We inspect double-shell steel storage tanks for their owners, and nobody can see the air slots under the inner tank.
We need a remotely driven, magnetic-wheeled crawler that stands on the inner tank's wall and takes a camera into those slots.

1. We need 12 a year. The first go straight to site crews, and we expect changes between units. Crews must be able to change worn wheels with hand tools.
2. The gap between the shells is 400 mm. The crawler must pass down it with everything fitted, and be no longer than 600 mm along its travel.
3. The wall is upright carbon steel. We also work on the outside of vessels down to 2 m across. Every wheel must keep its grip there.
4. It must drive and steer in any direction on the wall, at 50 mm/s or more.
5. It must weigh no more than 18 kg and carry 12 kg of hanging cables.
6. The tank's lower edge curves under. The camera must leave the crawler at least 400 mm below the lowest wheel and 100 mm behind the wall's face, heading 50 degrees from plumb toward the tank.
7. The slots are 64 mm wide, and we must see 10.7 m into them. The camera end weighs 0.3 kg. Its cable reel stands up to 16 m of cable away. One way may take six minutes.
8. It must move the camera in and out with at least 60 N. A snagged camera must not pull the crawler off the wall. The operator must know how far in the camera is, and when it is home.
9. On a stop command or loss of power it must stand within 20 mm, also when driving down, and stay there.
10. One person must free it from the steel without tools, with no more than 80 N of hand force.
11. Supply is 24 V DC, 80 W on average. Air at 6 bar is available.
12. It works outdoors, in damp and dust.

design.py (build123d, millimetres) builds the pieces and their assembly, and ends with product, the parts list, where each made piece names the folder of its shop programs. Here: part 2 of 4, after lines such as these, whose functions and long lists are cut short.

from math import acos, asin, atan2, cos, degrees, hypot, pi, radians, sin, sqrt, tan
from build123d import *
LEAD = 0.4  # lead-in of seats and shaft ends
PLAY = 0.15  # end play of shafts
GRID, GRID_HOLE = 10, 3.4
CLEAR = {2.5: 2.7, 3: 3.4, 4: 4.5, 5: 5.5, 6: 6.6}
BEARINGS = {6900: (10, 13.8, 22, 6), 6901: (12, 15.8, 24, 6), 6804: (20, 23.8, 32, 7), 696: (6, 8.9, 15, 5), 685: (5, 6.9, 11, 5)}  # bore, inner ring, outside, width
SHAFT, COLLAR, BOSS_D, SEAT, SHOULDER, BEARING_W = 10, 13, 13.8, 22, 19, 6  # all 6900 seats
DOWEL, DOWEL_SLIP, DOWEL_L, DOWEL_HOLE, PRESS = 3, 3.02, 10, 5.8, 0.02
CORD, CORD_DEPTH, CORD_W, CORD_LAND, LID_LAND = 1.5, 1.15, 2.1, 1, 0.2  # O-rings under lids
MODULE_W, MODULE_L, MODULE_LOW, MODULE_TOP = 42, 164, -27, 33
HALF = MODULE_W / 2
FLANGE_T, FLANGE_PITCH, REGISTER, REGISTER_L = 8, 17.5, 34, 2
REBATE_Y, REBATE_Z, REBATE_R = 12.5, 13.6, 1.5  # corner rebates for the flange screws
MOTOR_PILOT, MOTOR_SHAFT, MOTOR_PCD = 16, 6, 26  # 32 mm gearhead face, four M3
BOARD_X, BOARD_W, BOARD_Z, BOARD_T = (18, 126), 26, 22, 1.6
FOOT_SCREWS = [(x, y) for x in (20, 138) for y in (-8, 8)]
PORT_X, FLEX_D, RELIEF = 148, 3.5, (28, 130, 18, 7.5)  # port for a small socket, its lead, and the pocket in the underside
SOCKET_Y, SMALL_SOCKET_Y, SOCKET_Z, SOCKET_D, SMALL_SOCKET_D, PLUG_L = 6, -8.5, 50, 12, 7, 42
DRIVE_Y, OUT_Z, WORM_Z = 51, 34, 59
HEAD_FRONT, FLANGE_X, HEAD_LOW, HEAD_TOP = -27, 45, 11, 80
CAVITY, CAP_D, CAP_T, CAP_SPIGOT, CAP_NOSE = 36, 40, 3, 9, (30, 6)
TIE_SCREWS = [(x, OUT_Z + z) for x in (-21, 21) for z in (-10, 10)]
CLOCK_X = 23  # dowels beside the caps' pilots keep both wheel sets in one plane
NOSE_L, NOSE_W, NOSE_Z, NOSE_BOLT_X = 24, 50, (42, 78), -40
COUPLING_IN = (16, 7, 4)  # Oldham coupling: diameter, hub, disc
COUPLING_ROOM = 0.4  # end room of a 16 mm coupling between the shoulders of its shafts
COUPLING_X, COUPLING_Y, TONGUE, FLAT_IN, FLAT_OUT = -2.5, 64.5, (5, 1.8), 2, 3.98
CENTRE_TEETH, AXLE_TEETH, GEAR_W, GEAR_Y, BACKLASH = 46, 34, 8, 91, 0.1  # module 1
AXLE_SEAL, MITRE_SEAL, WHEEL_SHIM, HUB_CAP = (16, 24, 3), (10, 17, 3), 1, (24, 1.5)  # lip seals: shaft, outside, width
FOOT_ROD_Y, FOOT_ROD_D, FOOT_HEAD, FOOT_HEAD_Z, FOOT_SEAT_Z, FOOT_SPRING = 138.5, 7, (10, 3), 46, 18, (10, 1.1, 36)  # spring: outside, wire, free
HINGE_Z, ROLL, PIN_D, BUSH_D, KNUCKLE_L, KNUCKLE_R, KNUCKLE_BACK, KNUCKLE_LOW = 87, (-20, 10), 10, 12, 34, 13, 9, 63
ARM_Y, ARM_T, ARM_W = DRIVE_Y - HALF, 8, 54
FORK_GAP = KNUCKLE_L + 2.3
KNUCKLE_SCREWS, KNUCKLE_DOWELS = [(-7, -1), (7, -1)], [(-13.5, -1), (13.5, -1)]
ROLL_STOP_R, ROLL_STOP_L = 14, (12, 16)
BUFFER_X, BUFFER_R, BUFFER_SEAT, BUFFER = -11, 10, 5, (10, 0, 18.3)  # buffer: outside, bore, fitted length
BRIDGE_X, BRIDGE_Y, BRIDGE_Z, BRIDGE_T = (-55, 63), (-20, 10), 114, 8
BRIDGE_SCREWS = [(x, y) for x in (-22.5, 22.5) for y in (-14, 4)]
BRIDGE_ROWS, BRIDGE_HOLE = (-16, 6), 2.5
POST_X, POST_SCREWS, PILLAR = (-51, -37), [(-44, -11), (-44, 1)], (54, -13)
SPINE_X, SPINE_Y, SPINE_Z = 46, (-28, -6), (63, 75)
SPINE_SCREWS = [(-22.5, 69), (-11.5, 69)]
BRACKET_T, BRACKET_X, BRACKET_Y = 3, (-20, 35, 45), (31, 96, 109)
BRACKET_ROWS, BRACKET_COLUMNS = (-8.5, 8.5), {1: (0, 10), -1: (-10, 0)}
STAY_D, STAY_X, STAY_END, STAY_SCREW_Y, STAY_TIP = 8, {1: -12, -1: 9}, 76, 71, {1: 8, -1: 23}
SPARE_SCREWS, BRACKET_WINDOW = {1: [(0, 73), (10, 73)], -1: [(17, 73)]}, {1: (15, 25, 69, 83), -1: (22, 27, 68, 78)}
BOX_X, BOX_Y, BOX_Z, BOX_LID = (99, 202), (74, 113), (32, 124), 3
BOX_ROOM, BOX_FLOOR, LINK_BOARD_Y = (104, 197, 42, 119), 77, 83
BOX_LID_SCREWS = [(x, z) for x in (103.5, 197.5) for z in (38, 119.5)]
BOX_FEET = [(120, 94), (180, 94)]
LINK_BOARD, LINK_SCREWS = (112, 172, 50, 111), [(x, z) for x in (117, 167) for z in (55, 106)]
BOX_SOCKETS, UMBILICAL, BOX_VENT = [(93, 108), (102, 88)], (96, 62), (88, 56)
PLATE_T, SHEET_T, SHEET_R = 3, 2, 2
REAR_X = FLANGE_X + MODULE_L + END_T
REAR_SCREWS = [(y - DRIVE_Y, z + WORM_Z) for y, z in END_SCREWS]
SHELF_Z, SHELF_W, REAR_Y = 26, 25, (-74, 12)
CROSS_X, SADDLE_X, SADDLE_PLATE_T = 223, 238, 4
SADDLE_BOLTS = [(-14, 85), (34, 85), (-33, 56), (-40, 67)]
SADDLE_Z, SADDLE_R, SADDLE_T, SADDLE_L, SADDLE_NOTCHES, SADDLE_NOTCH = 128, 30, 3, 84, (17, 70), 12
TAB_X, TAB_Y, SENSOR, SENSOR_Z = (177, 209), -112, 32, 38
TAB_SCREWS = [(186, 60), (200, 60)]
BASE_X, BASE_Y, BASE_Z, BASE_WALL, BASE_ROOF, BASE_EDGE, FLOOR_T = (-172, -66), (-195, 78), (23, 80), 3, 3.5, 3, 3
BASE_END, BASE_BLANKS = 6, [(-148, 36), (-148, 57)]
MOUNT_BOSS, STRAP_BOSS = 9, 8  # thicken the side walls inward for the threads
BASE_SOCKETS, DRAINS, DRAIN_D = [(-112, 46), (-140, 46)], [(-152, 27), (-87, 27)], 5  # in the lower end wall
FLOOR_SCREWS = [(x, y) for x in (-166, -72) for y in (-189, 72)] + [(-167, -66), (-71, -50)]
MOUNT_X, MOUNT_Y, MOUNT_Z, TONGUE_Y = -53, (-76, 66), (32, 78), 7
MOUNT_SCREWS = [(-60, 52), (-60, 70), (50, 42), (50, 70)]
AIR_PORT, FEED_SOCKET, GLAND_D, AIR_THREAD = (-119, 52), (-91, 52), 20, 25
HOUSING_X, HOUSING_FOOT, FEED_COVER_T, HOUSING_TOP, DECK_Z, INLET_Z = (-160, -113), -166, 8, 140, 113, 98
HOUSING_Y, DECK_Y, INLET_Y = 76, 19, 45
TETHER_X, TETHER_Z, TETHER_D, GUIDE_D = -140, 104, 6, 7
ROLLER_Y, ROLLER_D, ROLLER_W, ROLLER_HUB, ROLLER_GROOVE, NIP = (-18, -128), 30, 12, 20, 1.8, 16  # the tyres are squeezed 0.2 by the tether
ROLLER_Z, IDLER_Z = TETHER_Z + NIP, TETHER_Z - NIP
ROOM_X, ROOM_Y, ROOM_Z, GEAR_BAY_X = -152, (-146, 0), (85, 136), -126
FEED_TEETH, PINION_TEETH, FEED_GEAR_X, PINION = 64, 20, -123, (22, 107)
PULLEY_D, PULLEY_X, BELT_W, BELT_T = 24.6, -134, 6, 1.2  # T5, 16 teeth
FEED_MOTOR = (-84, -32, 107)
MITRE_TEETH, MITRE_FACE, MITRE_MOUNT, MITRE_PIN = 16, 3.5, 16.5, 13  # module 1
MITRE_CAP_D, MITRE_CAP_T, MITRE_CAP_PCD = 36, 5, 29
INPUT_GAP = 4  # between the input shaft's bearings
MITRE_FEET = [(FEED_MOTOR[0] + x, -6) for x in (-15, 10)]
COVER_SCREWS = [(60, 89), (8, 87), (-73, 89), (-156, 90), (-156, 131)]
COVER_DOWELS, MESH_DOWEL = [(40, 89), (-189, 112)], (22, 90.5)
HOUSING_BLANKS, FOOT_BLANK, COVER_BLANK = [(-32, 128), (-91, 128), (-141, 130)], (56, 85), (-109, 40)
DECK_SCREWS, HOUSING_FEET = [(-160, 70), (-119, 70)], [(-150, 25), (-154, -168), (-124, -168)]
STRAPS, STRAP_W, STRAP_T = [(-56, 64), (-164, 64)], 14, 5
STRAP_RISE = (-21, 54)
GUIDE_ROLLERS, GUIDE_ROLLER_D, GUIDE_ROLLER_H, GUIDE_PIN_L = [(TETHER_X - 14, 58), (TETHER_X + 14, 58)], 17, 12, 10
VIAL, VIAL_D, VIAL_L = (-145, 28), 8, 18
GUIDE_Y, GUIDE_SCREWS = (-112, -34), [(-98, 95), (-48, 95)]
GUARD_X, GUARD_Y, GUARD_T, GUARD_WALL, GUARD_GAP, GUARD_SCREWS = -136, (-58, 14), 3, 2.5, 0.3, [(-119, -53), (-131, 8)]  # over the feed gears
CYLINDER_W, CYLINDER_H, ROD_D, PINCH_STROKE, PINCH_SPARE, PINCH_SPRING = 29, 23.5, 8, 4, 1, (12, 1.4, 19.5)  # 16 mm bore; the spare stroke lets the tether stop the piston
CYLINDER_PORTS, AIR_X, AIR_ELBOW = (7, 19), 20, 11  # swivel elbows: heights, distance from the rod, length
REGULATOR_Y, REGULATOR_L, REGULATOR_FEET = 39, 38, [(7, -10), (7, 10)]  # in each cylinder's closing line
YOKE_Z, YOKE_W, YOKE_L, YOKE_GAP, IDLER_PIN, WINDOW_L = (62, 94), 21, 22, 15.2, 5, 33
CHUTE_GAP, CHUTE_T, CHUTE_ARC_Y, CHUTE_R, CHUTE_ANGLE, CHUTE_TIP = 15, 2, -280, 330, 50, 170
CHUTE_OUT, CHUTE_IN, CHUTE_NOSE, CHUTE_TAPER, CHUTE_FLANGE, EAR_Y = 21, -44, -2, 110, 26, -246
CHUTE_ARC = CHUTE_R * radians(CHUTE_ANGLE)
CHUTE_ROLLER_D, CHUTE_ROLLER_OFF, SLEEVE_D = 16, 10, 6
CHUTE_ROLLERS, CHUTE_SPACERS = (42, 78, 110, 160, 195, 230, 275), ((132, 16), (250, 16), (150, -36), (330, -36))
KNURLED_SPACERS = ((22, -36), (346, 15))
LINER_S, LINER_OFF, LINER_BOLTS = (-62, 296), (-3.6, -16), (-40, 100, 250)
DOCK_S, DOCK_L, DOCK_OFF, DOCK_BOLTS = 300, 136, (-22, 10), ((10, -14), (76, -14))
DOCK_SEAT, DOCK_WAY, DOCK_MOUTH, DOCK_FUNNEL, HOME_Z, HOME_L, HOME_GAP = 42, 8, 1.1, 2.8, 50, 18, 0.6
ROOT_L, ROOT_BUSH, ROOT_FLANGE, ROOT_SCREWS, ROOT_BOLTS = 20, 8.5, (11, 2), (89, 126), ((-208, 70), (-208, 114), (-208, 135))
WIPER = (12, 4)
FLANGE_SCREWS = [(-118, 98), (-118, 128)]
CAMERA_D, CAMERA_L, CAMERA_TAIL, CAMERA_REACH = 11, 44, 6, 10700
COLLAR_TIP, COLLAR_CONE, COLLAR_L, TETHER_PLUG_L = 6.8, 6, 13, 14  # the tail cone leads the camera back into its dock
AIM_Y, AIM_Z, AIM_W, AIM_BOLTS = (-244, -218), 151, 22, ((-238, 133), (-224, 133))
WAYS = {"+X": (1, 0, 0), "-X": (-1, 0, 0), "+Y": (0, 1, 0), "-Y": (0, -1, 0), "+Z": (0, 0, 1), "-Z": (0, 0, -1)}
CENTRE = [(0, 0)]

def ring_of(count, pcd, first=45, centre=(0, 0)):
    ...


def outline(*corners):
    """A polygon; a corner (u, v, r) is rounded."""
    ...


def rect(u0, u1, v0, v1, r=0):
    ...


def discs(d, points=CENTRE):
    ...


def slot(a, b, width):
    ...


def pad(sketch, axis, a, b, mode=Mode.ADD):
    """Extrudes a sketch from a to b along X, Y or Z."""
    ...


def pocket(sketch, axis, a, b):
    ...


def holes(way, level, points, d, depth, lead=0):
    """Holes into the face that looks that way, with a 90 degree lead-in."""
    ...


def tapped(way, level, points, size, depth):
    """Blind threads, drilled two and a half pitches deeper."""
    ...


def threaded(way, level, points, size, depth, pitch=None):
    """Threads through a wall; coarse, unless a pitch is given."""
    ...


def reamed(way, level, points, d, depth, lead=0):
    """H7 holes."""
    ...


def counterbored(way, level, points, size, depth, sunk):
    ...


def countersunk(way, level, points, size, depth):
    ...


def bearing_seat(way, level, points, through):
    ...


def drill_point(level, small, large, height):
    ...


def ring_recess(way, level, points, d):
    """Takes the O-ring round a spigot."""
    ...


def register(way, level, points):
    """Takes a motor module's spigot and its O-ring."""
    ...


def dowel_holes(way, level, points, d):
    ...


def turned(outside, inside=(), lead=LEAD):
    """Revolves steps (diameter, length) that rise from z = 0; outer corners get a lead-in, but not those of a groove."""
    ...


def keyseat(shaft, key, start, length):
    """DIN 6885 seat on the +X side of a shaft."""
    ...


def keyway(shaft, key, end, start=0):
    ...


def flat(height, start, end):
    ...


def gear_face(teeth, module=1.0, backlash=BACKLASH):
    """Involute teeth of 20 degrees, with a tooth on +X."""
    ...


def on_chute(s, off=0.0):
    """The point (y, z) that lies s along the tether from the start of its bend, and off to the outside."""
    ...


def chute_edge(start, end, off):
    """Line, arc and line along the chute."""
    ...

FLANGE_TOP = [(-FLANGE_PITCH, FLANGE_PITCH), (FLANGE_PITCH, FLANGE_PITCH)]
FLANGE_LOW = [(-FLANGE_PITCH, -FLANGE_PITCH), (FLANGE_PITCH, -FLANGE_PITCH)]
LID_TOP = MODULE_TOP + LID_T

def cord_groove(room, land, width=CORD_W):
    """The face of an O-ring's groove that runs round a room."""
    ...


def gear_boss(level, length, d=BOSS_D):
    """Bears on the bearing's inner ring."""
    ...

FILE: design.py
def make_spring(size, length):
    """The room that a coil spring fills at its fitted length."""
    with BuildPart() as part:
        turned([(size[0], length)], [(size[0] - 2 * size[1], length)], lead=0)
    return part.part


def make_foot_spring():
    return make_spring(FOOT_SPRING, FOOT_HEAD_Z - FOOT_SEAT_Z)


# ---------------------------------------------------------------- hinge and frame

def make_hinge_arm():
    inner = ARM_Y - ARM_T
    with BuildPart() as part:
        pad(rect(-ARM_W / 2, ARM_W / 2, HEAD_LOW, KNUCKLE_LOW, 6), "Y", inner, ARM_Y)
        pad(rect(-KNUCKLE_L / 2, KNUCKLE_L / 2, KNUCKLE_LOW - 9, KNUCKLE_LOW), "Y", inner, -KNUCKLE_BACK + 2)
        reamed("+Y", ARM_Y, [(0, OUT_Z)], CAP_D, CAP_T, LEAD)
        holes("+Y", ARM_Y, TIE_SCREWS, CLEAR[4], ARM_T)
        dowel_holes("+Y", ARM_Y, [(-CLOCK_X, OUT_Z)], DOWEL_SLIP)
        holes("+Z", KNUCKLE_LOW, KNUCKLE_SCREWS, CLEAR[5], 9)
        dowel_holes("+Z", KNUCKLE_LOW, KNUCKLE_DOWELS, DOWEL_SLIP)
    return part.part


def make_knuckle():
    with BuildPart() as part:
        with BuildSketch(Plane.YZ) as side:
            add(outline((-KNUCKLE_BACK, KNUCKLE_LOW), (7, KNUCKLE_LOW), (7, HINGE_Z), (-1, HINGE_Z + ROLL_STOP_R + 5, 2), (-KNUCKLE_BACK, HINGE_Z + ROLL_STOP_R + 5)))
            add(discs(2 * KNUCKLE_R, [(0, HINGE_Z)]))
            add(rect(-2 * KNUCKLE_R, -KNUCKLE_BACK, KNUCKLE_LOW, BRIDGE_Z), mode=Mode.SUBTRACT)
            fillet([v for v in side.vertices() if v.X > 0 and abs(hypot(v.X, v.Y - HINGE_Z) - KNUCKLE_R) < 0.01 and abs(v.Y - HINGE_Z) > 1], 5.5)
        extrude(amount=KNUCKLE_L / 2, both=True)
        reamed("+X", KNUCKLE_L / 2, [(0, HINGE_Z)], BUSH_D, KNUCKLE_L, LEAD)
        holes("-X", -KNUCKLE_L / 2, [(0, HINGE_Z)], BUSH_D, 1, LEAD)
        holes("+Y", KNUCKLE_R, [(STAY_X[1], HINGE_Z)], STAY_D + 0.1, KNUCKLE_R - STAY_TIP[1] + 0.5)
        tapped("-Z", KNUCKLE_LOW, KNUCKLE_SCREWS, 5, 12.5)
        dowel_holes("-Z", KNUCKLE_LOW, KNUCKLE_DOWELS, DOWEL - PRESS)
    return part.part


ROLL_STOPS = [(0, HINGE_Z + s * ROLL_STOP_R) for s in (-1, 1)]
BUFFERS = [(BUFFER_X, HINGE_Z + s * BUFFER_R) for s in (-1, 1)]


def make_hinge_fork():
    inner, web_top = ARM_T - ARM_Y, HINGE_Z + ROLL_STOP_R + 6
    with BuildPart() as part:
        pad(outline((-ARM_Y, HEAD_LOW), (inner, HEAD_LOW), (inner, HINGE_Z - KNUCKLE_R - 8, 7), (-10, HINGE_Z - KNUCKLE_R, 7), (BRIDGE_Y[1], HINGE_Z - KNUCKLE_R, 9),
                    (BRIDGE_Y[1], BRIDGE_Z), (BRIDGE_Y[0], BRIDGE_Z), (-ARM_Y, web_top)), "X", -ARM_W / 2, ARM_W / 2)
        pocket(rect(-FORK_GAP / 2, FORK_GAP / 2, HEAD_LOW, BRIDGE_Z), "Y", inner, KNUCKLE_R)
        reamed("+X", ARM_W / 2, [(0, HINGE_Z)], PIN_D, ARM_W, LEAD)
        reamed("-Y", -ARM_Y, [(0, OUT_Z)], CAP_D, CAP_T, LEAD)
        holes("-Y", -ARM_Y, TIE_SCREWS, CLEAR[4], ARM_T)
        threaded("-Y", -ARM_Y, ROLL_STOPS, 5, ARM_T)
        holes("+Y", inner, BUFFERS, BUFFER[0] - 0.2, BUFFER_SEAT)
        dowel_holes("-Y", -ARM_Y, [(CLOCK_X, OUT_Z)], DOWEL_SLIP)
        holes("-Y", -ARM_Y, [(STAY_X[-1], HINGE_Z)], STAY_D + 0.1, ARM_T, LEAD)
        tapped("+Z", BRIDGE_Z, BRIDGE_SCREWS, 4, 10)
    return part.part


def make_pivot_bush():
    with BuildPart() as part:
        turned([(BUSH_D + 4, 1), (BUSH_D + 2 * PRESS, 12)], [(PIN_D + 0.05, 13)], lead=0.3)  # the bore closes as it is pressed in
    return part.part


def make_pivot_pin():
    with BuildPart() as part:
        turned([(PIN_D + 4, 2), (PIN_D - 0.03, ARM_W + 0.2), (8, 1.05), (PIN_D - 0.03, 1.55)])
    return part.part


def make_bridge():
    top, taken = BRIDGE_Z + BRIDGE_T, BRIDGE_SCREWS + POST_SCREWS + [PILLAR]
    with BuildPart() as part:
        pad(rect(*BRIDGE_X, *BRIDGE_Y, 2), "Z", BRIDGE_Z, top)
        for x0, x1 in ((BRIDGE_X[0] + 3, -2), (6, BRIDGE_X[1] - 3)):
            pocket(rect(x0, x1, BRIDGE_Y[0] + 2, BRIDGE_Y[1] - 2, 4.5), "Z", top, top - 3)
        holes("+Z", top, taken, CLEAR[4], BRIDGE_T)
        holes("+Z", top, [(x, y) for x in range(-4 * GRID, 6 * GRID, GRID) for y in BRIDGE_ROWS if all(hypot(x - a, y - b) > 6 for a, b in taken)], BRIDGE_HOLE, BRIDGE_T)
    return part.part


def make_bridge_post():
    with BuildPart() as part:
        pad(rect(*POST_X, BRIDGE_Y[0] + 3, BRIDGE_Y[1] - 3), "Z", NOSE_Z[0], BRIDGE_Z)
        tapped("+Z", BRIDGE_Z, POST_SCREWS, 4, 10)
        tapped("-Z", NOSE_Z[0], POST_SCREWS, 4, 11.5)
    return part.part


def make_spacer(d, length, size=4):
    with BuildPart() as part:
        turned([(d, length)], [(CLEAR[size], length)], lead=0.3)
    return part.part


def make_pillar():
    return make_spacer(12, BRIDGE_Z - SPINE_Z[1])


def make_spine_bar():
    with BuildPart() as part:
        pad(rect(SPINE_X, REAR_X, *SPINE_Y), "Z", *SPINE_Z)
        holes("+Z", SPINE_Z[1], [(x, sum(SPINE_Y) / 2 + y) for x in range(68, 199, GRID) for y in (-GRID / 2, GRID / 2)], CLEAR[4], SPINE_Z[1] - SPINE_Z[0])
        threaded("+Z", SPINE_Z[1], [PILLAR], 4, SPINE_Z[1] - SPINE_Z[0])
        tapped("+X", REAR_X, SPINE_SCREWS, 4, 9)
    return part.part


def bracket_screws(side):
    return [(x, DRIVE_Y + y) for x in BRACKET_COLUMNS[side] for y in BRACKET_ROWS]


def make_top_bracket(side):
    """side: 1 on the upper drive, -1 on the lower."""
    (x0, x1, x2), (y0, y1, y2), top = BRACKET_X, BRACKET_Y, HEAD_TOP + BRACKET_T
    threads, eye, (u0, u1, v0, v1) = [(STAY_X[side], STAY_SCREW_Y)], (0, 100), BRACKET_WINDOW[side]
    taken = bracket_screws(side) + SPARE_SCREWS[side] + threads + [eye, ((u0 + u1) / 2, (v0 + v1) / 2)]
    grid = [(x, y) for x in range(-GRID, x2, GRID) for y in range(y0 + GRID, y2, GRID) if (x < x1 or y < y1) and all(hypot(x - a, y - b) > 9.5 for a, b in taken)]
    sided = lambda points: [(x, side * y, *r) for x, y, *r in points]
    with BuildPart() as part:
        pad(outline(*sided([(x0, y0, 2), (x2, y0, 4), (x2, y1, 2), (x1, y1, 1.5), (x1, y2, 2), (x0, y2, 2)])), "Z", HEAD_TOP, top)
        holes("+Z", top, sided(grid), GRID_HOLE, BRACKET_T)
        holes("+Z", top, sided([eye]), 8, BRACKET_T)
        pocket(rect(u0, u1, side * v0, side * v1, 1.5), "Z", HEAD_TOP, top)
        countersunk("+Z", top, sided(bracket_screws(side)), 3, BRACKET_T)
        threaded("+Z", top, sided(threads), 3, BRACKET_T)
        threaded("+Z", top, sided(SPARE_SCREWS[side]), 4, BRACKET_T)
    return part.part


def make_top_bracket_a():
    return make_top_bracket(1)


def make_top_bracket_b():
    return make_top_bracket(-1)


def make_stay(side):
    """z = 0 is the outer end, with a flat for its screw on +X."""
    with BuildPart() as part:
        turned([(STAY_D, STAY_END - STAY_TIP[side])])
        flat(STAY_D / 2 - 2, 0, 2 * (STAY_END - STAY_SCREW_Y))
        holes("+X", STAY_D / 2, [(0, STAY_END - STAY_SCREW_Y)], CLEAR[3], STAY_D)
    return part.part


def make_stay_a():
    return make_stay(1)


def make_stay_b():
    return make_stay(-1)


# ---------------------------------------------------------------- link box, rear plates and saddle

MODULE_Z = WORM_Z + MODULE_LOW
BOX_PLATE_SCREWS = [(FLANGE_X + x, DRIVE_Y + y) for x, y in FOOT_SCREWS] + BOX_FEET
TAB_FEET = [(FLANGE_X + x, y - DRIVE_Y) for x, y in FOOT_SCREWS[2:]]


def box_room(grow=0.0):
    x0, x1, z0, z1 = BOX_ROOM[0] - grow, BOX_ROOM[1] + grow, BOX_ROOM[2] - grow, BOX_ROOM[3] + grow
    return rect(x0, x1, z0, z1, 12 + grow)


def make_link_box():
    with BuildPart() as part:
        pad(rect(*BOX_X, *BOX_Z, 2), "Y", *BOX_Y)
        pocket(box_room(), "Y", BOX_Y[1], BOX_FLOOR)
        pocket(cord_groove(box_room, CORD_LAND), "Y", BOX_Y[1], BOX_Y[1] - CORD_DEPTH)
        pad(discs(7, LINK_SCREWS), "Y", BOX_FLOOR, LINK_BOARD_Y)
        tapped("+Y", LINK_BOARD_Y, LINK_SCREWS, 3, 5.2)
        tapped("+Y", BOX_Y[1], BOX_LID_SCREWS, 3, 8)
        tapped("-Z", BOX_Z[0], BOX_FEET, 4, 6.5)
        threaded("+X", BOX_X[1], BOX_SOCKETS, SOCKET_D, 14, 1)
        threaded("+X", BOX_X[1], [UMBILICAL], GLAND_D, 8, 1.5)
        threaded("-X", BOX_X[0], [BOX_VENT], 12, 6, 1.5)
    return part.part


def make_box_lid():
    with BuildPart() as part:
        pad(rect(*BOX_X, *BOX_Z, 2), "Y", BOX_Y[1], BOX_Y[1] + BOX_LID)
        countersunk("+Y", BOX_Y[1] + BOX_LID, BOX_LID_SCREWS, 3, BOX_LID)
    return part.part


def make_link_board():
    """In its own plane, y is the crawler's -Z."""
    x0, x1, z0, z1 = LINK_BOARD
    with BuildPart() as part:
        pad(rect(x0, x1, -z1, -z0, 3), "Z", 0, BOARD_T)
        holes("+Z", BOARD_T, [(x, -z) for x, z in LINK_SCREWS], 3.2, BOARD_T)
    return part.part


def make_box_plate():
    with BuildPart() as part:
        pad(outline((50, 37, 3), (200, 37, 3), (200, 104, 3), (104, 104, 2), (104, 98, 1.5), (71, 98, 2), (71, 84, 1.5), (62, 84, 2), (62, 75, 1.5), (50, 75, 2)), "Z", MODULE_Z - PLATE_T, MODULE_Z)
        holes("+Z", MODULE_Z, [(x, y) for x in range(57, 108, GRID) for y in (69, 79, 89) if y < 75 or x > 62 and y < 84 or x > 71], CLEAR[4], PLATE_T)
        holes("+Z", MODULE_Z, BOX_PLATE_SCREWS, CLEAR[4], PLATE_T)
        for window in ((115, 170, 44, 84), (74, 108, 44, 62), (128, 172, 90, 98), (176, 194, 67, 86)):
            pocket(rect(*window, 3.5), "Z", MODULE_Z - PLATE_T, MODULE_Z)
    return part.part


def bend_section(u, v, su, sv, thick, radius):
    """The quarter ring of a bend whose outer corner would lie at (u, v); its legs run toward su and sv."""
    outer = radius + thick
    centre = [(u + su * outer, v + sv * outer)]
    return discs(2 * outer, centre).cut(discs(2 * radius, centre)).faces()[0].intersect(rect(u, centre[0][0], v, centre[0][1])).faces()[0]


def make_rear_plate():
    (y0, y1), bend = REAR_Y, SHEET_R + SHEET_T
    with BuildPart() as part:
        pad(outline((y0, SHELF_Z + bend), (y1, SHELF_Z + bend), (y1, SHELF_Z + 14, 2), (SPINE_Y[1] + 2, SHELF_Z + 14, 4), (SPINE_Y[1] + 2, SPINE_Z[1] + 1, 2),
                    (SPINE_Y[0], SPINE_Z[1] + 1, 2), (SPINE_Y[0], WORM_Z + LID_TOP, 2), (y0, WORM_Z + LID_TOP, 2)), "X", REAR_X, REAR_X + SHEET_T)
        pad(bend_section(REAR_X, SHELF_Z, 1, 1, SHEET_T, SHEET_R), "Y", y0, y1)
        pad(outline((REAR_X + bend, y0), (REAR_X + SHELF_W, y0, 2), (REAR_X + SHELF_W, y1, 2), (REAR_X + bend, y1)), "Z", SHELF_Z, SHELF_Z + SHEET_T)
        holes("-X", REAR_X, REAR_SCREWS + SPINE_SCREWS, CLEAR[4], SHEET_T)
        holes("-Z", SHELF_Z, [(REAR_X + x, y) for x in (10.5, 10.5 + GRID) for y in range(y1 - 6, y0, -GRID)], GRID_HOLE, SHEET_T)
    return part.part


def make_cross_plate():
    with BuildPart() as part:
        pad(outline((-78, 31, 3), (-36, 31, 3), (-24, 52, 4), (-24, 76, 6), (84, 76, 3), (84, 94, 3), (-78, 94, 3)), "X", CROSS_X, CROSS_X + PLATE_T)
        holes("-X", CROSS_X, REAR_SCREWS + SADDLE_BOLTS + [(y, SADDLE_BOLTS[0][1]) for y in (-4, 6, 16, 46, 56, 66, 76)], CLEAR[4], PLATE_T)
    return part.part


def make_rear_spacer():
    return make_spacer(8, CROSS_X - REAR_X - SHEET_T)


def make_long_spacer():
    return make_spacer(8, SADDLE_X - CROSS_X - PLATE_T)


def make_saddle_plate():
    inside = SADDLE_R - SADDLE_T
    with BuildPart() as part:
        pad(outline((-46, 36, 6), (46, 36, 6), (46, SADDLE_Z + 4, 12), (-46, SADDLE_Z + 4, 12)), "X", SADDLE_X, SADDLE_X + SADDLE_PLATE_T)
        pocket(slot((0, SADDLE_Z), (0, SADDLE_Z + 20), 2 * inside), "X", SADDLE_X, SADDLE_X + SADDLE_PLATE_T)
        for a, b in (((-16, 70), (30, 70)), ((-16, 50), (30, 50)), ((-38, 76), (-38, 110)), ((38, 98), (38, 114))):
            pocket(slot(a, b, 6), "X", SADDLE_X, SADDLE_X + SADDLE_PLATE_T)
        holes("-X", SADDLE_X, SADDLE_BOLTS, CLEAR[4], SADDLE_PLATE_T)
    return part.part


def make_saddle():
    """A half tube along X, open toward +Z, with notches for the umbilical's straps."""
    with BuildPart() as part:
        pad(discs(2 * SADDLE_R), "X", 0, SADDLE_L)
        pocket(discs(2 * (SADDLE_R - SADDLE_T)), "X", 0, SADDLE_L)
        pocket(rect(-SADDLE_R, SADDLE_R, 0, SADDLE_R), "X", 0, SADDLE_L)
        for x in SADDLE_NOTCHES:
            for s in (-1, 1):
                pocket(outline((0, 0), (s * 2 * SADDLE_R, 0), (s * 2 * SADDLE_R, -2 * SADDLE_R * tan(radians(SADDLE_NOTCH)))), "X", x - 4, x + 4)
    return part.part


TAB_PORT, TAB_PORT_D = [(FLANGE_X + PORT_X, -DRIVE_Y)], 12


def make_sensor_tab():
    (x0, x1), low, bend = TAB_X, MODULE_Z - SHEET_T, SHEET_R + SHEET_T
    with BuildPart() as part:
        pad(outline((x0, TAB_Y + bend), (x1, TAB_Y + bend), (x1, -36, 3), (x0, -36, 3)), "Z", low, MODULE_Z)
        pad(bend_section(TAB_Y, low, 1, 1, SHEET_T, SHEET_R), "X", x0, x1)
        pad(outline((x0, low + bend), (x1, low + bend), (x1, SENSOR_Z + SENSOR, 2), (x0, SENSOR_Z + SENSOR, 2)), "Y", TAB_Y, TAB_Y + SHEET_T)
        holes("-Z", low, TAB_FEET, CLEAR[4], SHEET_T)
        holes("-Z", low, TAB_PORT, TAB_PORT_D, SHEET_T)
        holes("-Y", TAB_Y, TAB_SCREWS, CLEAR[3], SHEET_T)
    return part.part


def make_inclinometer():
    with BuildPart() as part:
        pad(rect(*TAB_X, TAB_Y - SENSOR, TAB_Y, 2), "Z", SENSOR_Z, SENSOR_Z + SENSOR - 2)
        pad(discs(24, [(sum(TAB_X) / 2, TAB_Y - SENSOR / 2)]), "Z", SENSOR_Z, SENSOR_Z + SENSOR)
        holes("+Y", TAB_Y, TAB_SCREWS, 3, 8)
    return part.part


# ---------------------------------------------------------------- feed unit

ROOF_Z = BASE_Z[1] - BASE_ROOF
FEED_FEET = [(FEED_MOTOR[0] + y, FEED_MOTOR[1] - x) for x, y in FOOT_SCREWS[2:]]
STRAP_TOPS = [(y + STRAP_RISE[0], z + STRAP_RISE[1]) for y, z in STRAPS]
CYLINDER_FEET = [(-10, -10), (10, 10)]  # two of a compact cylinder's four M4 holes, 20 apart
CYLINDER_SCREWS = [(TETHER_X + u, y + v) for y in ROLLER_Y for u, v in CYLINDER_FEET]
COVER_X = HOUSING_X[1] + FEED_COVER_T
REGULATOR_SCREWS = [(TETHER_X + u, y + REGULATOR_Y + v) for y in ROLLER_Y for u, v in REGULATOR_FEET]


def make_feed_base():
    (x0, x1), (y0, y1) = BASE_X, BASE_Y
    left, right, low, top, r = x0 + BASE_WALL, x1 - BASE_WALL, y0 + BASE_WALL, y1 - BASE_END, 6.5
    room = lambda end: outline((left + 12, low, r), (right - 12, low, r), (right, low + 12, r), (right, -82, r), (right - MOUNT_BOSS, -70, r), (right - MOUNT_BOSS, -44, r), (right, -32, r),
                               (right, 28, r), (right - MOUNT_BOSS, 40, r), (right - MOUNT_BOSS, end, r), (left + 11, end, r), (left, end - 11, r),
                               (left, -38, r), (left + STRAP_BOSS, -49, r), (left + STRAP_BOSS, -72, r), (left, -83, r), (left, -146, r), (left + STRAP_BOSS, -157, r), (left + STRAP_BOSS, low + 5, r))
    with BuildPart() as part:
        pad(rect(*BASE_X, *BASE_Y, 5), "Z", *BASE_Z)
        chamfer(part.edges().group_by(Axis.Z)[-1], BASE_EDGE)
        pocket(room(top), "Z", BASE_Z[0], ROOF_Z - 9)
        pocket(room(top - 7), "Z", BASE_Z[0], ROOF_Z)  # leaves a ledge for the deck screws
        for y in ROLLER_Y:
            pocket(rect(TETHER_X - YOKE_W / 2 - 0.3, TETHER_X + YOKE_W / 2 + 0.3, y - WINDOW_L / 2, y + WINDOW_L / 2, 4.5), "Z", ROOF_Z, BASE_Z[1])
        pocket(slot((TETHER_X, ROLLER_Y[1]), (TETHER_X + 17, ROLLER_Y[1]), 9), "Z", ROOF_Z, BASE_Z[1])
        holes("+Z", BASE_Z[1], HOUSING_FEET + MITRE_FEET + FEED_FEET, CLEAR[4], BASE_ROOF)
        tapped("+Z", BASE_Z[1], DECK_SCREWS, 4, 8.5)
        tapped("-Z", BASE_Z[0], FLOOR_SCREWS, 3, 8)
        threaded("+X", x1, MOUNT_SCREWS, 5, BASE_WALL + MOUNT_BOSS)
        threaded("-X", x0, STRAPS, 4, BASE_WALL + STRAP_BOSS)
        threaded("+Y", y1, [AIR_PORT], AIR_THREAD, BASE_END, 1.5)
        threaded("+Y", y1, [FEED_SOCKET], GLAND_D, 13, 1.5)
        threaded("+Y", y1, BASE_BLANKS, 3, BASE_END)
        threaded("-Y", y0, BASE_SOCKETS, SMALL_SOCKET_D, BASE_WALL, 0.5)
        holes("-Y", y0, DRAINS, DRAIN_D, BASE_WALL)
    return part.part


def make_feed_floor():
    with BuildPart() as part:
        pad(rect(*BASE_X, *BASE_Y, 5), "Z", BASE_Z[0] - FLOOR_T, BASE_Z[0])
        holes("-Z", BASE_Z[0] - FLOOR_T, MITRE_FEET + FEED_FEET, 8.5, FLOOR_T)  # the feed drive's screws come out through these
        countersunk("-Z", BASE_Z[0] - FLOOR_T, FLOOR_SCREWS + REGULATOR_SCREWS, 3, FLOOR_T)
        countersunk("-Z", BASE_Z[0] - FLOOR_T, CYLINDER_SCREWS, 4, FLOOR_T)
    return part.part


def make_feed_mount():
    nose = HEAD_FRONT - NOSE_L
    with BuildPart() as part:
        pad(outline((MOUNT_Y[0], MOUNT_Z[0], 2), (MOUNT_Y[1], MOUNT_Z[0], 6), (MOUNT_Y[1], MOUNT_Z[1], 6), (MOUNT_Y[0], MOUNT_Z[1], 2)), "X", BASE_X[1], MOUNT_X)
        pad(outline((MOUNT_Y[0], MOUNT_Z[0], 2), (TONGUE_Y, MOUNT_Z[0]), (TONGUE_Y, MOUNT_Z[1]), (MOUNT_Y[0], MOUNT_Z[1], 2)), "X", MOUNT_X, nose)
        pad(rect(MOUNT_Y[0] + 6, TONGUE_Y, MOUNT_Z[0], NOSE_Z[0]), "X", nose, HEAD_FRONT - 3)
        pocket(rect(-50, 41, NOSE_Z[0] + 4, MOUNT_Z[1] - 6, 7), "X", BASE_X[1], nose)
        holes("-X", BASE_X[1], MOUNT_SCREWS, CLEAR[5], nose - BASE_X[1])
        holes("+X", nose, MOUNT_SCREWS, 9, nose - BASE_X[1] - 5)
        threaded("-Z", MOUNT_Z[0], [(NOSE_BOLT_X, -DRIVE_Y)], 6, NOSE_Z[0] - MOUNT_Z[0])
        holes("-Z", MOUNT_Z[0], POST_SCREWS, CLEAR[4], NOSE_Z[0] - MOUNT_Z[0])
    return part.part


def housing_outline():
    return outline((HOUSING_Y, BASE_Z[1]), (HOUSING_Y, INLET_Z, 2), (INLET_Y, INLET_Z), (INLET_Y, DECK_Z, 2), (DECK_Y, DECK_Z), (DECK_Y, HOUSING_TOP, 3),
                   (BASE_Y[0], HOUSING_TOP), (BASE_Y[0], BASE_Z[1]))


def end_pocket():
    """Lightens the lower end of housing and cover, between their screws."""
    return outline((-183, 96, 5.5), (-150, 96, 5.5), (-150, 125, 5.5), (-162, 125, 3), (-162, 136, 5.4), (-183, 136, 5.5))


def make_feed_housing():
    (x0, x1), rollers = HOUSING_X, [(y, ROLLER_Z) for y in ROLLER_Y]
    (y0, y1), (z0, z1), boss = ROOM_Y, ROOM_Z, COVER_SCREWS[2]
    with BuildPart() as part:
        pad(housing_outline(), "X", HOUSING_FOOT, x1)
        pocket(outline((BASE_Y[0], BASE_Z[1] + 6), (DECK_Y, BASE_Z[1] + 6, 7), (DECK_Y, HOUSING_TOP), (BASE_Y[0], HOUSING_TOP)), "X", HOUSING_FOOT, x0)
        pocket(outline((y1, BASE_Z[1]), (y1, z1, 5.5), (y0, z1, 5.5), (y0, BASE_Z[1]), (ROLLER_Y[1] + 18, BASE_Z[1]), (ROLLER_Y[1] + 18, z0), (boss[0] - 12, z0, 5.5), (boss[0] - 4, boss[1] + 4, 2),
                       (boss[0] + 4, boss[1] + 4, 2), (boss[0] + 12, z0, 5.5), (ROLLER_Y[0] - 18, z0), (ROLLER_Y[0] - 18, BASE_Z[1])), "X", x1, ROOM_X)
        pocket(discs(FEED_TEETH + 5, rollers[:1]), "X", x1, GEAR_BAY_X + 1.5)
        pocket(discs(PINION_TEETH + 5, [PINION]), "X", x1, GEAR_BAY_X + 1.5)
        pocket(end_pocket(), "X", x1, TETHER_X + 5.5)
        pocket(rect(x0 + 16, x1 - 14, 5, INLET_Y - 3, 6.5), "Z", BASE_Z[1], INLET_Z)
        bearing_seat("+X", ROOM_X, rollers, BEARING_W + 0.6)
        holes("+Y", INLET_Y, [(TETHER_X, TETHER_Z)], GUIDE_D, INLET_Y - y1, 1.2)
        holes("-Y", BASE_Y[0], [(TETHER_X, TETHER_Z)], GUIDE_D, y0 - BASE_Y[0])
        pocket(slot((VIAL[0] - VIAL_L / 2 + 2, VIAL[1]), (VIAL[0] + VIAL_L / 2 - 2, VIAL[1]), VIAL_D + 0.1), "Z", DECK_Z, DECK_Z - VIAL_D / 2)
        tapped("+X", x1, COVER_SCREWS, 3, 8)
        dowel_holes("+X", x1, COVER_DOWELS, DOWEL - PRESS)
        threaded("-X", x0, GUIDE_SCREWS, 3, ROOM_X - x0)
        threaded("-X", x0, STRAP_TOPS[:1], 4, ROOM_X - x0)
        tapped("-X", x0, STRAP_TOPS[1:], 4, 9.5)
        threaded("-X", x0, HOUSING_BLANKS, 3, ROOM_X - x0)
        tapped("-X", HOUSING_FOOT, [FOOT_BLANK], 3, 7)
        threaded("+Z", HOUSING_TOP, GUARD_SCREWS[:1], 3, HOUSING_TOP - ROOM_Z[1])
        tapped("+Z", HOUSING_TOP, GUARD_SCREWS[1:], 3, 7)
        holes("+Z", INLET_Z, DECK_SCREWS, CLEAR[4], INLET_Z - BASE_Z[1])
        tapped("+Z", INLET_Z, GUIDE_ROLLERS, 5, 11)
        tapped("-Z", BASE_Z[1], HOUSING_FEET, 4, 8.5)
        tapped("-Y", BASE_Y[0], [(TETHER_X, z) for z in ROOT_SCREWS], 5, 12)
        tapped("-Y", BASE_Y[0], FLANGE_SCREWS, 3, 8)
    return part.part


def make_feed_cover():
    with BuildPart() as part:
        pad(housing_outline(), "X", HOUSING_X[1], COVER_X)
        pocket(discs(PINION_TEETH + 5, [PINION]), "X", HOUSING_X[1], COVER_X)
        for relief in (end_pocket(), rect(ROLLER_Y[1] + 16, ROLLER_Y[0] - 16, 95, ROOM_Z[1], 6.5), *[rect(y - 13, y + 13, ROOM_Z[0], 105, 6.5) for y in ROLLER_Y]):
            pocket(relief, "X", HOUSING_X[1], COVER_X - 2.5)
        bearing_seat("-X", HOUSING_X[1], [(y, ROLLER_Z) for y in ROLLER_Y], BEARING_W + 0.6)
        counterbored("+X", COVER_X, COVER_SCREWS, 3, FEED_COVER_T, 3.2)
        dowel_holes("-X", HOUSING_X[1], COVER_DOWELS, DOWEL_SLIP)
        pocket(slot(*[(MESH_DOWEL[0], MESH_DOWEL[1] + s * 0.6) for s in (-1, 1)], DOWEL_SLIP), "X", COVER_X, COVER_X - DOWEL_HOLE)  # sets the centres of pinion and feed gear
        tapped("+Z", DECK_Z, [COVER_BLANK], 3, 7)
    return part.part


def make_gear_guard():
    """Covers feed gear and pinion where they stand out of the housing; the mitre head's face closes the pinion's end."""
    x0, x1, wall = GEAR_BAY_X + 1.5, HOUSING_X[1], GUARD_WALL
    y0, y1 = ROLLER_Y[0] - 28.5, ROLLER_Y[0] + 28.5
    gear_top, pinion_top = ROLLER_Z + FEED_TEETH / 2 + 2.5, PINION[1] + PINION_TEETH / 2 + 2.5
    side, low, end = DECK_Y + GUARD_GAP, DECK_Z + GUARD_GAP, PINION[0] + 11.5
    with BuildPart() as part:
        pad(rect(GUARD_X, x1 + wall, *GUARD_Y, 2), "Z", HOUSING_TOP, HOUSING_TOP + GUARD_T)
        pad(rect(x0 - wall, x1 + wall, y0 - wall, y1 + wall, 2), "Z", HOUSING_TOP, gear_top + wall)
        pad(outline((y1 + 1, HOUSING_TOP), (side, HOUSING_TOP, 3), (side, low), (end + wall, low), (end + wall, pinion_top + wall, 2), (side + wall, pinion_top + wall, 3),
                    (side + wall, HOUSING_TOP + GUARD_T, 2), (y1 + 1, HOUSING_TOP + GUARD_T)), "X", x0 - wall, COVER_X - GUARD_GAP)
        pocket(rect(x0, x1, y0, y1, 4.5), "Z", HOUSING_TOP, gear_top)
        pocket(outline((x0, DECK_Y), (COVER_X, DECK_Y), (COVER_X, end), (x0, end, 4.5)), "Z", low, pinion_top)
        holes("+Z", HOUSING_TOP + GUARD_T, GUARD_SCREWS, CLEAR[3], GUARD_T)
    return part.part


def make_strap():
    with BuildPart() as part:
        pad(slot((0, 0), STRAP_RISE, STRAP_W), "Z", 0, STRAP_T)
        holes("+Z", STRAP_T, [(0, 0), STRAP_RISE], CLEAR[4], STRAP_T)
    return part.part


def make_tether_guide():
    with BuildPart() as part:
        pad(outline((GUIDE_Y[0], TETHER_Z + 6, 2), (GUIDE_Y[1], TETHER_Z + 6, 2), (GUIDE_Y[1], TETHER_Z - 6), (GUIDE_Y[1] - 6, TETHER_Z - 14, 2), (-55, TETHER_Z - 14, 2), (-62, TETHER_Z - 8, 5),
                    (-84, TETHER_Z - 8, 5), (-91, TETHER_Z - 14, 2), (GUIDE_Y[0] + 6, TETHER_Z - 14, 2), (GUIDE_Y[0], TETHER_Z - 6)), "X", ROOM_X, TETHER_X + 5.5)
        holes("+Y", GUIDE_Y[1], [(TETHER_X, TETHER_Z)], GUIDE_D, GUIDE_Y[1] - GUIDE_Y[0], 1)
        counterbored("+X", TETHER_X + 5.5, GUIDE_SCREWS, 3, 17.5, 4.5)
    return part.part


ROLLER_X = TETHER_X - ROLLER_W / 2
ROLLER_KEY = 28  # one key drives roller, pulley and gear


def make_roller_shaft():
    with BuildPart() as part:
        turned([(SHAFT, BEARING_W), (COLLAR, ROLLER_X - ROOM_X), (SHAFT, HOUSING_X[1] + BEARING_W - ROLLER_X)])
        keyseat(SHAFT, 3, ROLLER_X - ROOM_X + BEARING_W + 2, ROLLER_KEY)
    return part.part


def make_roller_hub():
    with BuildPart() as part:
        turned([(ROLLER_HUB - 0.05, ROLLER_W)], [(SHAFT, ROLLER_W)])
        keyway(SHAFT, 3, ROLLER_W)
    return part.part


def grooved(d, width, bore, depth):
    """A roller with a round groove for the tether."""
    r = TETHER_D / 2 + 0.3
    revolve(Plane.XZ * rect(bore / 2, d / 2, 0, width).cut(discs(2 * r, [(d / 2 - depth + r, width / 2)])).faces()[0], Axis.Z)


def make_roller_tyre():
    with BuildPart() as part:
        grooved(ROLLER_D, ROLLER_W, ROLLER_HUB, ROLLER_GROOVE)
    return part.part


def make_pulley():
    with BuildPart() as part:
        turned([(28, 1), (PULLEY_D, BELT_W + 1), (28, 1), (18, FEED_GEAR_X - PULLEY_X - BELT_W - 3)], [(SHAFT, FEED_GEAR_X - PULLEY_X)], lead=0)
        keyway(SHAFT, 3, FEED_GEAR_X - PULLEY_X)
    return part.part

def make_belt():
    ends = [(y, ROLLER_Z) for y in ROLLER_Y]
    with BuildPart() as part:
        pad(slot(*ends, PULLEY_D + 2 * BELT_T), "X", PULLEY_X + 1.5, PULLEY_X + 1.5 + BELT_W)
        pocket(slot(*ends, PULLEY_D), "X", PULLEY_X + 1.5, PULLEY_X + 1.5 + BELT_W)
    return part.part


def make_feed_gear():
    length = HOUSING_X[1] - FEED_GEAR_X - PLAY
    with BuildPart() as part:
        pad(gear_face(FEED_TEETH), "Z", 0, GEAR_W)
        gear_boss(GEAR_W, length - GEAR_W)
        holes("-Z", 0, CENTRE, SHAFT, length, LEAD)
        keyway(SHAFT, 3, length)
    return part.part


def make_shaft_sleeve():
    length = HOUSING_X[1] - FEED_GEAR_X - PLAY
    with BuildPart() as part:
        turned([(16, length - 1)], [(SHAFT, length - 1)], lead=0)
        gear_boss(length - 1, 1)
        holes("-Z", 0, CENTRE, SHAFT, length, LEAD)
        keyway(SHAFT, 3, length)
    return part.part


PINION_PIN = GEAR_W + 4


def make_pinion():
    with BuildPart() as part:
        pad(gear_face(PINION_TEETH), "Z", 0, GEAR_W)
        pad(discs(14), "Z", GEAR_W, GEAR_W + 8)
        holes("-Z", 0, CENTRE, 8, GEAR_W + 8, LEAD)
        holes("+X", 7, [(0, PINION_PIN)], 2.5, 14)
    return part.part


MITRE_SHOULDER = PINION[0] - MITRE_MOUNT
MITRE_LEFT, MITRE_RIGHT = FEED_MOTOR[0] - HALF + 3, FEED_MOTOR[0] + MITRE_MOUNT
INPUT_Y = FEED_MOTOR[1] - COUPLING_X + COUPLING_IN[1] + COUPLING_IN[2]
INPUT_BEARINGS = (MITRE_SHOULDER - 2 * BEARING_W - INPUT_GAP, MITRE_SHOULDER - BEARING_W)


def make_mitre_head():
    x, y, z = FEED_MOTOR
    with BuildPart() as part:
        pad(outline((y, BASE_Z[1]), (4, BASE_Z[1]), (10, z - HALF, 7), (PINION[0], z - HALF), (PINION[0], z + HALF), (y, z + HALF)), "X", x - HALF, x + HALF)
        pad(discs(MODULE_W, [PINION]), "X", x - HALF, x + HALF)
        for s in (-1, 1):
            pocket(outline((x + s * REBATE_Y, y + FLANGE_T, REBATE_R), (x + s * REBATE_Y, PINION[0] + HALF), (x + s * HALF, PINION[0] + HALF), (x + s * HALF, y + FLANGE_T)), "Z", z + HALF, z + REBATE_Z)
        reamed("+X", x + HALF, [PINION], SEAT, x + HALF - MITRE_LEFT)
        ring_recess("+X", x + HALF, [PINION], SEAT)
        reamed("-X", x - HALF, [PINION], MITRE_SEAL[1], MITRE_LEFT - x + HALF, LEAD)
        dowel_holes("-X", x - HALF, [MESH_DOWEL], DOWEL - PRESS)
        tapped("+X", x + HALF, ring_of(4, MITRE_CAP_PCD, centre=PINION), 3, 6.5)
        register("-Y", y, [(x, z)])
        reamed("-Y", y + REGISTER_L + 0.2, [(x, z)], SEAT, MITRE_SHOULDER - y - REGISTER_L - 0.2, LEAD)
        holes("-Y", y, [(x, z)], SHOULDER, PINION[0] - y)
        holes("-Y", y, [(x + u, z + v) for u, v in FLANGE_TOP], CLEAR[4], FLANGE_T)
        tapped("-Y", y, [(x + u, z + v) for u, v in FLANGE_LOW], 4, 9.5)
        tapped("-Z", BASE_Z[1], MITRE_FEET, 4, 8.5)
    return part.part


def make_mitre_cap():
    """z = 0 is the outer face."""
    spigot = FEED_MOTOR[0] + HALF - MITRE_RIGHT
    with BuildPart() as part:
        turned([(MITRE_CAP_D, MITRE_CAP_T), (SEAT - 0.03, spigot)])
        holes("+Z", MITRE_CAP_T + spigot, CENTRE, BEARINGS[696][2], BEARINGS[696][3] + PLAY, LEAD)
        holes("+Z", MITRE_CAP_T + spigot, CENTRE, 12, BEARINGS[696][3] + 1)
        holes("-Z", 0, ring_of(4, MITRE_CAP_PCD), CLEAR[3], MITRE_CAP_T)
    return part.part


def make_input_shaft():
    """z = 0 is the coupling's end."""
    start, hub = INPUT_Y + 0.2, COUPLING_IN[1] - 0.2 + COUPLING_ROOM
    with BuildPart() as part:
        turned([(MOTOR_SHAFT, hub), (SHAFT, INPUT_BEARINGS[0] + BEARING_W - start - hub), (COLLAR, INPUT_GAP), (SHAFT, BEARING_W), (MOTOR_SHAFT, 10)])
        flat(FLAT_IN, 0, hub)
        holes("+X", 3, [(0, PINION[0] - MITRE_PIN - start)], 2, 6)
    return part.part


def make_input_sleeve():
    length = INPUT_BEARINGS[0] - FEED_MOTOR[1] - REGISTER_L - PLAY
    with BuildPart() as part:
        turned([(SEAT - 0.05, length)], [(18, length)])
    return part.part


def make_bearing_spacer():
    with BuildPart() as part:
        turned([(SEAT - 0.05, INPUT_GAP)], [(18, INPUT_GAP)])
    return part.part


def make_mitre_shaft():
    """z = 0 is the pinion's end."""
    with BuildPart() as part:
        turned([(8, GEAR_W + 8), (SHAFT, MITRE_LEFT + BEARING_W - FEED_GEAR_X - GEAR_W - 8), (COLLAR - 0.5, 2), (MOTOR_SHAFT, MITRE_RIGHT + BEARINGS[696][3] - MITRE_LEFT - BEARING_W - 2)])
        holes("+X", 4, [(0, PINION_PIN)], 2.5, 8)
        holes("+X", 3, [(0, FEED_MOTOR[0] + MITRE_PIN - FEED_GEAR_X)], 2, 6)
    return part.part


def make_mitre_gear():
    """z = 0 is the apex of the pitch cone; the hub lies toward +z."""
    pitch, lean = MITRE_TEETH / 2, cos(radians(45))
    cone = pitch / lean
    toe = 1 - MITRE_FACE / cone
    flank = ((-1.6, 0.85), (-0.5, 0.84), (0, 0.72), (0.5, 0.52), (1, 0.27))  # height over the pitch cone, half thickness

    def section(k, scale):
        side = [(pitch + h * lean, s * w, pitch - h * lean) for s in (1, -1) for h, w in flank[::s]]
        return Wire.make_polygon([Vector(p).rotate(Axis.Z, 360 * k / MITRE_TEETH) * scale for p in side])

    root, inner = (pitch - 1.25 * lean, pitch + 1.25 * lean), (pitch - 1.9 * lean, pitch + 1.9 * lean)
    with BuildPart() as part:
        revolve(Plane.XZ * outline((MOTOR_SHAFT / 2, inner[1] * toe), (inner[0] * toe, inner[1] * toe), (root[0] * toe, root[1] * toe), root, inner, (inner[0], MITRE_MOUNT - 0.5),
                                   (4.2, MITRE_MOUNT - 0.5), (4.2, MITRE_MOUNT), (MOTOR_SHAFT / 2, MITRE_MOUNT)), Axis.Z)
        add([Solid.make_loft([section(k, toe + 0.01), section(k, 0.99)], ruled=True) for k in range(MITRE_TEETH)])
        holes("+X", pitch, [(0, MITRE_PIN)], 2, 2 * pitch)
    return part.part


CYLINDER_TOP = BASE_Z[0] + CYLINDER_H


def make_cylinder():
    with BuildPart() as part:
        pad(rect(-CYLINDER_W / 2, CYLINDER_W / 2, -CYLINDER_W / 2, CYLINDER_W / 2, 4), "Z", 0, CYLINDER_H)
        pad(discs(8, [(0, z) for z in CYLINDER_PORTS]), "X", CYLINDER_W / 2, AIR_X)
        pad(discs(9, [(AIR_X, z) for z in CYLINDER_PORTS]), "Y", -4.5, AIR_ELBOW)
        holes("+Z", CYLINDER_H, CENTRE, ROD_D + 0.06, 10)
        holes("+Z", CYLINDER_H - 7 + PINCH_SPARE, CENTRE, 16, 6 + PINCH_STROKE + PINCH_SPARE)
        holes("-Z", 0, CYLINDER_FEET, 4, 9)
    return part.part


def make_regulator():
    """Its ports lie in line with the cylinder's lower elbow."""
    with BuildPart() as part:
        pad(rect(0, AIR_X + 7, 4 - REGULATOR_L / 2, REGULATOR_L / 2 - 4, 2), "Z", 0, 14)
        pad(discs(10, [(AIR_X, CYLINDER_PORTS[0])]), "Y", -REGULATOR_L / 2, REGULATOR_L / 2)
        pad(discs(12, [(REGULATOR_FEET[0][0], 0)]), "Z", 14, 24)
        holes("-Z", 0, REGULATOR_FEET, 3, 9)
    return part.part


def make_cylinder_rod():
    """z = 0 is the underside of the piston."""
    length = YOKE_Z[0] - CYLINDER_TOP + 7
    with BuildPart() as part:
        turned([(15.94, 6), (ROD_D, length)])
        holes("+Z", 6 + length, CENTRE, 4, 9)
    return part.part


def make_pinch_spring():
    return make_spring(PINCH_SPRING, YOKE_Z[0] - CYLINDER_TOP)


YOKE_FLOOR, READER_R = IDLER_Z - ROLLER_D / 2 - 2, 8


def make_yoke():
    with BuildPart() as part:
        pad(outline((-YOKE_L / 2, YOKE_Z[0]), (YOKE_L / 2, YOKE_Z[0]), (YOKE_L / 2, YOKE_Z[1], 6), (-YOKE_L / 2, YOKE_Z[1], 6)), "X", -YOKE_W / 2, YOKE_W / 2)
        pocket(rect(-YOKE_GAP / 2, YOKE_GAP / 2, -YOKE_L, YOKE_L), "Z", YOKE_FLOOR, YOKE_Z[1])
        reamed("+X", YOKE_W / 2, [(0, IDLER_Z)], IDLER_PIN - PRESS, YOKE_W, 0.3)
        holes("+X", YOKE_W / 2, [(0, IDLER_Z - READER_R)], 4, YOKE_W / 2)
        counterbored("+Z", YOKE_FLOOR, CENTRE, 4, YOKE_FLOOR - YOKE_Z[0], 4.2)
    return part.part


def make_idler_hub():
    bore, ring, outside, width = BEARINGS[685]
    with BuildPart() as part:
        turned([(ROLLER_HUB - 0.05, ROLLER_W)], [(outside, width), (9.5, ROLLER_W - 2 * width), (outside, width)], lead=0.3)
    return part.part


def make_ring(d, bore, length):
    with BuildPart() as part:
        turned([(d, length)], [(bore, length)] if bore else (), lead=0)
    return part.part


def make_idler_washer():
    return make_ring(7, IDLER_PIN + 0.1, (YOKE_GAP - ROLLER_W) / 2 - 0.1)


def make_guide_roller():
    with BuildPart() as part:
        turned([(GUIDE_ROLLER_D, GUIDE_ROLLER_H)], [(6.05, GUIDE_PIN_L - 0.3), (10.5, GUIDE_ROLLER_H - GUIDE_PIN_L + 0.3)], lead=0.6)
    return part.part


# ---------------------------------------------------------------- chute

CHUTE_LEFT, CHUTE_RIGHT = TETHER_X - CHUTE_GAP / 2, TETHER_X + CHUTE_GAP / 2
CHUTE_END = CHUTE_ARC + CHUTE_TIP
SLEEVES = [on_chute(s, CHUTE_ROLLER_OFF) for s in CHUTE_ROLLERS] + [on_chute(*p) for p in CHUTE_SPACERS + KNURLED_SPACERS]
LINER_HOLES = [on_chute(s, sum(LINER_OFF) / 2) for s in LINER_BOLTS]
DOCK_HOLES = [on_chute(DOCK_S + s, off) for s, off in DOCK_BOLTS]
CHUTE_BOLTS = [*ROOT_BOLTS, *AIM_BOLTS, *LINER_HOLES, *DOCK_HOLES, *SLEEVES]
KNURLED_BOLTS = DOCK_HOLES[:1] + SLEEVES[-len(KNURLED_SPACERS):]


def chute_outline(root):
    ear = EAR_Y - 12
    with BuildSketch(mode=Mode.PRIVATE) as sketch:
        with BuildLine():
            chute_edge(CHUTE_ARC_Y - ear, CHUTE_END, CHUTE_OUT)
            chute_edge(CHUTE_ARC_Y - root, CHUTE_END - CHUTE_TAPER, CHUTE_IN)
            Polyline(on_chute(CHUTE_END, CHUTE_OUT), on_chute(CHUTE_END, CHUTE_NOSE), on_chute(CHUTE_END - CHUTE_TAPER, CHUTE_IN))
            Polyline((ear, TETHER_Z + CHUTE_OUT), (EAR_Y, HOUSING_TOP), (root, HOUSING_TOP), (root, TETHER_Z + CHUTE_IN))
        make_face()
        for corner in (on_chute(CHUTE_END, CHUTE_OUT), on_chute(CHUTE_END, CHUTE_NOSE), on_chute(CHUTE_END - CHUTE_TAPER, CHUTE_IN), (ear, TETHER_Z + CHUTE_OUT), (EAR_Y, HOUSING_TOP)):
            fillet(sketch.vertices().sort_by_distance((*corner, 0))[0], 5)
    return sketch.sketch


def make_chute_plate_left():
    with BuildPart() as part:
        pad(chute_outline(BASE_Y[0]), "X", CHUTE_LEFT - CHUTE_T, CHUTE_LEFT)
        holes("+X", CHUTE_LEFT, CHUTE_BOLTS, CLEAR[3], CHUTE_T)
    return part.part


def make_chute_plate_right():
    low, bend = TETHER_Z + CHUTE_IN, 2 * CHUTE_T
    with BuildPart() as part:
        pad(chute_outline(BASE_Y[0] - bend), "X", CHUTE_RIGHT, CHUTE_RIGHT + CHUTE_T)
        pad(bend_section(CHUTE_RIGHT, BASE_Y[0], 1, -1, CHUTE_T, CHUTE_T), "Z", low, HOUSING_TOP)
        pad(outline((CHUTE_RIGHT + bend, low), (CHUTE_RIGHT + CHUTE_FLANGE, low, 3), (CHUTE_RIGHT + CHUTE_FLANGE, HOUSING_TOP, 3), (CHUTE_RIGHT + bend, HOUSING_TOP)), "Y", BASE_Y[0] - CHUTE_T, BASE_Y[0])
        holes("-X", CHUTE_RIGHT, CHUTE_BOLTS, CLEAR[3], CHUTE_T)
        holes("+Y", BASE_Y[0], FLANGE_SCREWS, CLEAR[3], CHUTE_T)
    return part.part


def make_root_block():
    end = BASE_Y[0] - ROOT_L
    with BuildPart() as part:
        pad(rect(end, BASE_Y[0], TETHER_Z + CHUTE_IN + 2, HOUSING_TOP), "X", CHUTE_LEFT, CHUTE_RIGHT)
        holes("+X", CHUTE_RIGHT, ROOT_BOLTS, CLEAR[3], CHUTE_GAP)
        holes("-Y", end, [(TETHER_X, TETHER_Z)], ROOT_BUSH, ROOT_L)
        holes("-Y", end, [(TETHER_X, TETHER_Z)], *WIPER, 0.3)
        holes("+Y", BASE_Y[0], [(TETHER_X, TETHER_Z)], ROOT_FLANGE[0] + 0.5, ROOT_FLANGE[1] + 0.1)
        counterbored("-Y", end, [(TETHER_X, z) for z in ROOT_SCREWS], 5, ROOT_L, 5.5)
    return part.part


def make_root_bush():
    """Keeps the tether off the root block; its flange is trapped against the housing."""
    length = ROOT_L - WIPER[1] + 1
    with BuildPart() as part:
        turned([ROOT_FLANGE, (ROOT_BUSH - 0.1, length - ROOT_FLANGE[1])], [(GUIDE_D - 0.5, length)], lead=0.3)
    return part.part


def make_chute_liner():
    with BuildPart() as part:
        with BuildSketch(Plane.YZ.offset(CHUTE_LEFT)):
            with BuildLine():
                for off in LINER_OFF:
                    chute_edge(*LINER_S, off)
                for s in LINER_S:
                    Line(*[on_chute(s, off) for off in LINER_OFF])
            make_face()
        extrude(amount=CHUTE_GAP, dir=WAYS["+X"])
        holes("+X", CHUTE_RIGHT, LINER_HOLES, CLEAR[3], CHUTE_GAP)
    return part.part


def make_chute_sleeve():
    return make_spacer(SLEEVE_D - 0.1, CHUTE_GAP, 3)


def make_chute_roller():
    with BuildPart() as part:
        grooved(CHUTE_ROLLER_D, CHUTE_GAP - 0.6, SLEEVE_D, 1.5)
    return part.part


DOCK_BORE = CAMERA_D + 0.3
DOCK_POINT = (DOCK_BORE - DOCK_WAY) / 2 * tan(radians(31))  # of a 118 degree drill
CAMERA_HOME = DOCK_SEAT - COLLAR_CONE * (DOCK_WAY - COLLAR_TIP) / (CAMERA_D - COLLAR_TIP)


def make_camera_dock():
    """Along z, as the tether leaves; y is the chute's outside. The camera's tail cone seats in the tether's way, which is coned at both ends."""
    inner, outer = DOCK_OFF
    with BuildPart() as part:
        pad(outline((inner, 0, 1.5), (outer, 0, 1.5), (outer, DOCK_L, 1), (-9, DOCK_L, 1), (inner, DOCK_L - 40, 5)), "X", -CHUTE_GAP / 2, CHUTE_GAP / 2)
        holes("+Z", DOCK_L, CENTRE, DOCK_BORE, DOCK_L - DOCK_SEAT - DOCK_POINT, DOCK_MOUTH)
        drill_point(DOCK_SEAT, DOCK_WAY, DOCK_BORE, DOCK_POINT)
        holes("-Z", 0, CENTRE, DOCK_WAY, DOCK_SEAT, DOCK_FUNNEL)
        threaded("-Y", inner, [(0, HOME_Z)], 5, -inner - 5, 0.5)
        holes("+X", CHUTE_GAP / 2, [(off, s) for s, off in DOCK_BOLTS], CLEAR[3], CHUTE_GAP)
    return part.part


def make_camera_collar():
    """z = 0 is the tip of its cone."""
    tether, step = TETHER_D / 2 + 0.1, COLLAR_L - CAMERA_TAIL
    with BuildPart() as part:
        revolve(Plane.XZ * outline((tether, 0), (COLLAR_TIP / 2, 0), (CAMERA_D / 2, COLLAR_CONE), (CAMERA_D / 2, COLLAR_L), (4, COLLAR_L), (4, step), (tether, step)), Axis.Z)
    return part.part


def make_tether_plug():
    """No thicker than the tether, so that it passes every guide; z = 0 is its rear end."""
    with BuildPart() as part:
        turned([(TETHER_D, TETHER_PLUG_L), (5, 5)], lead=0.2)
    return part.part
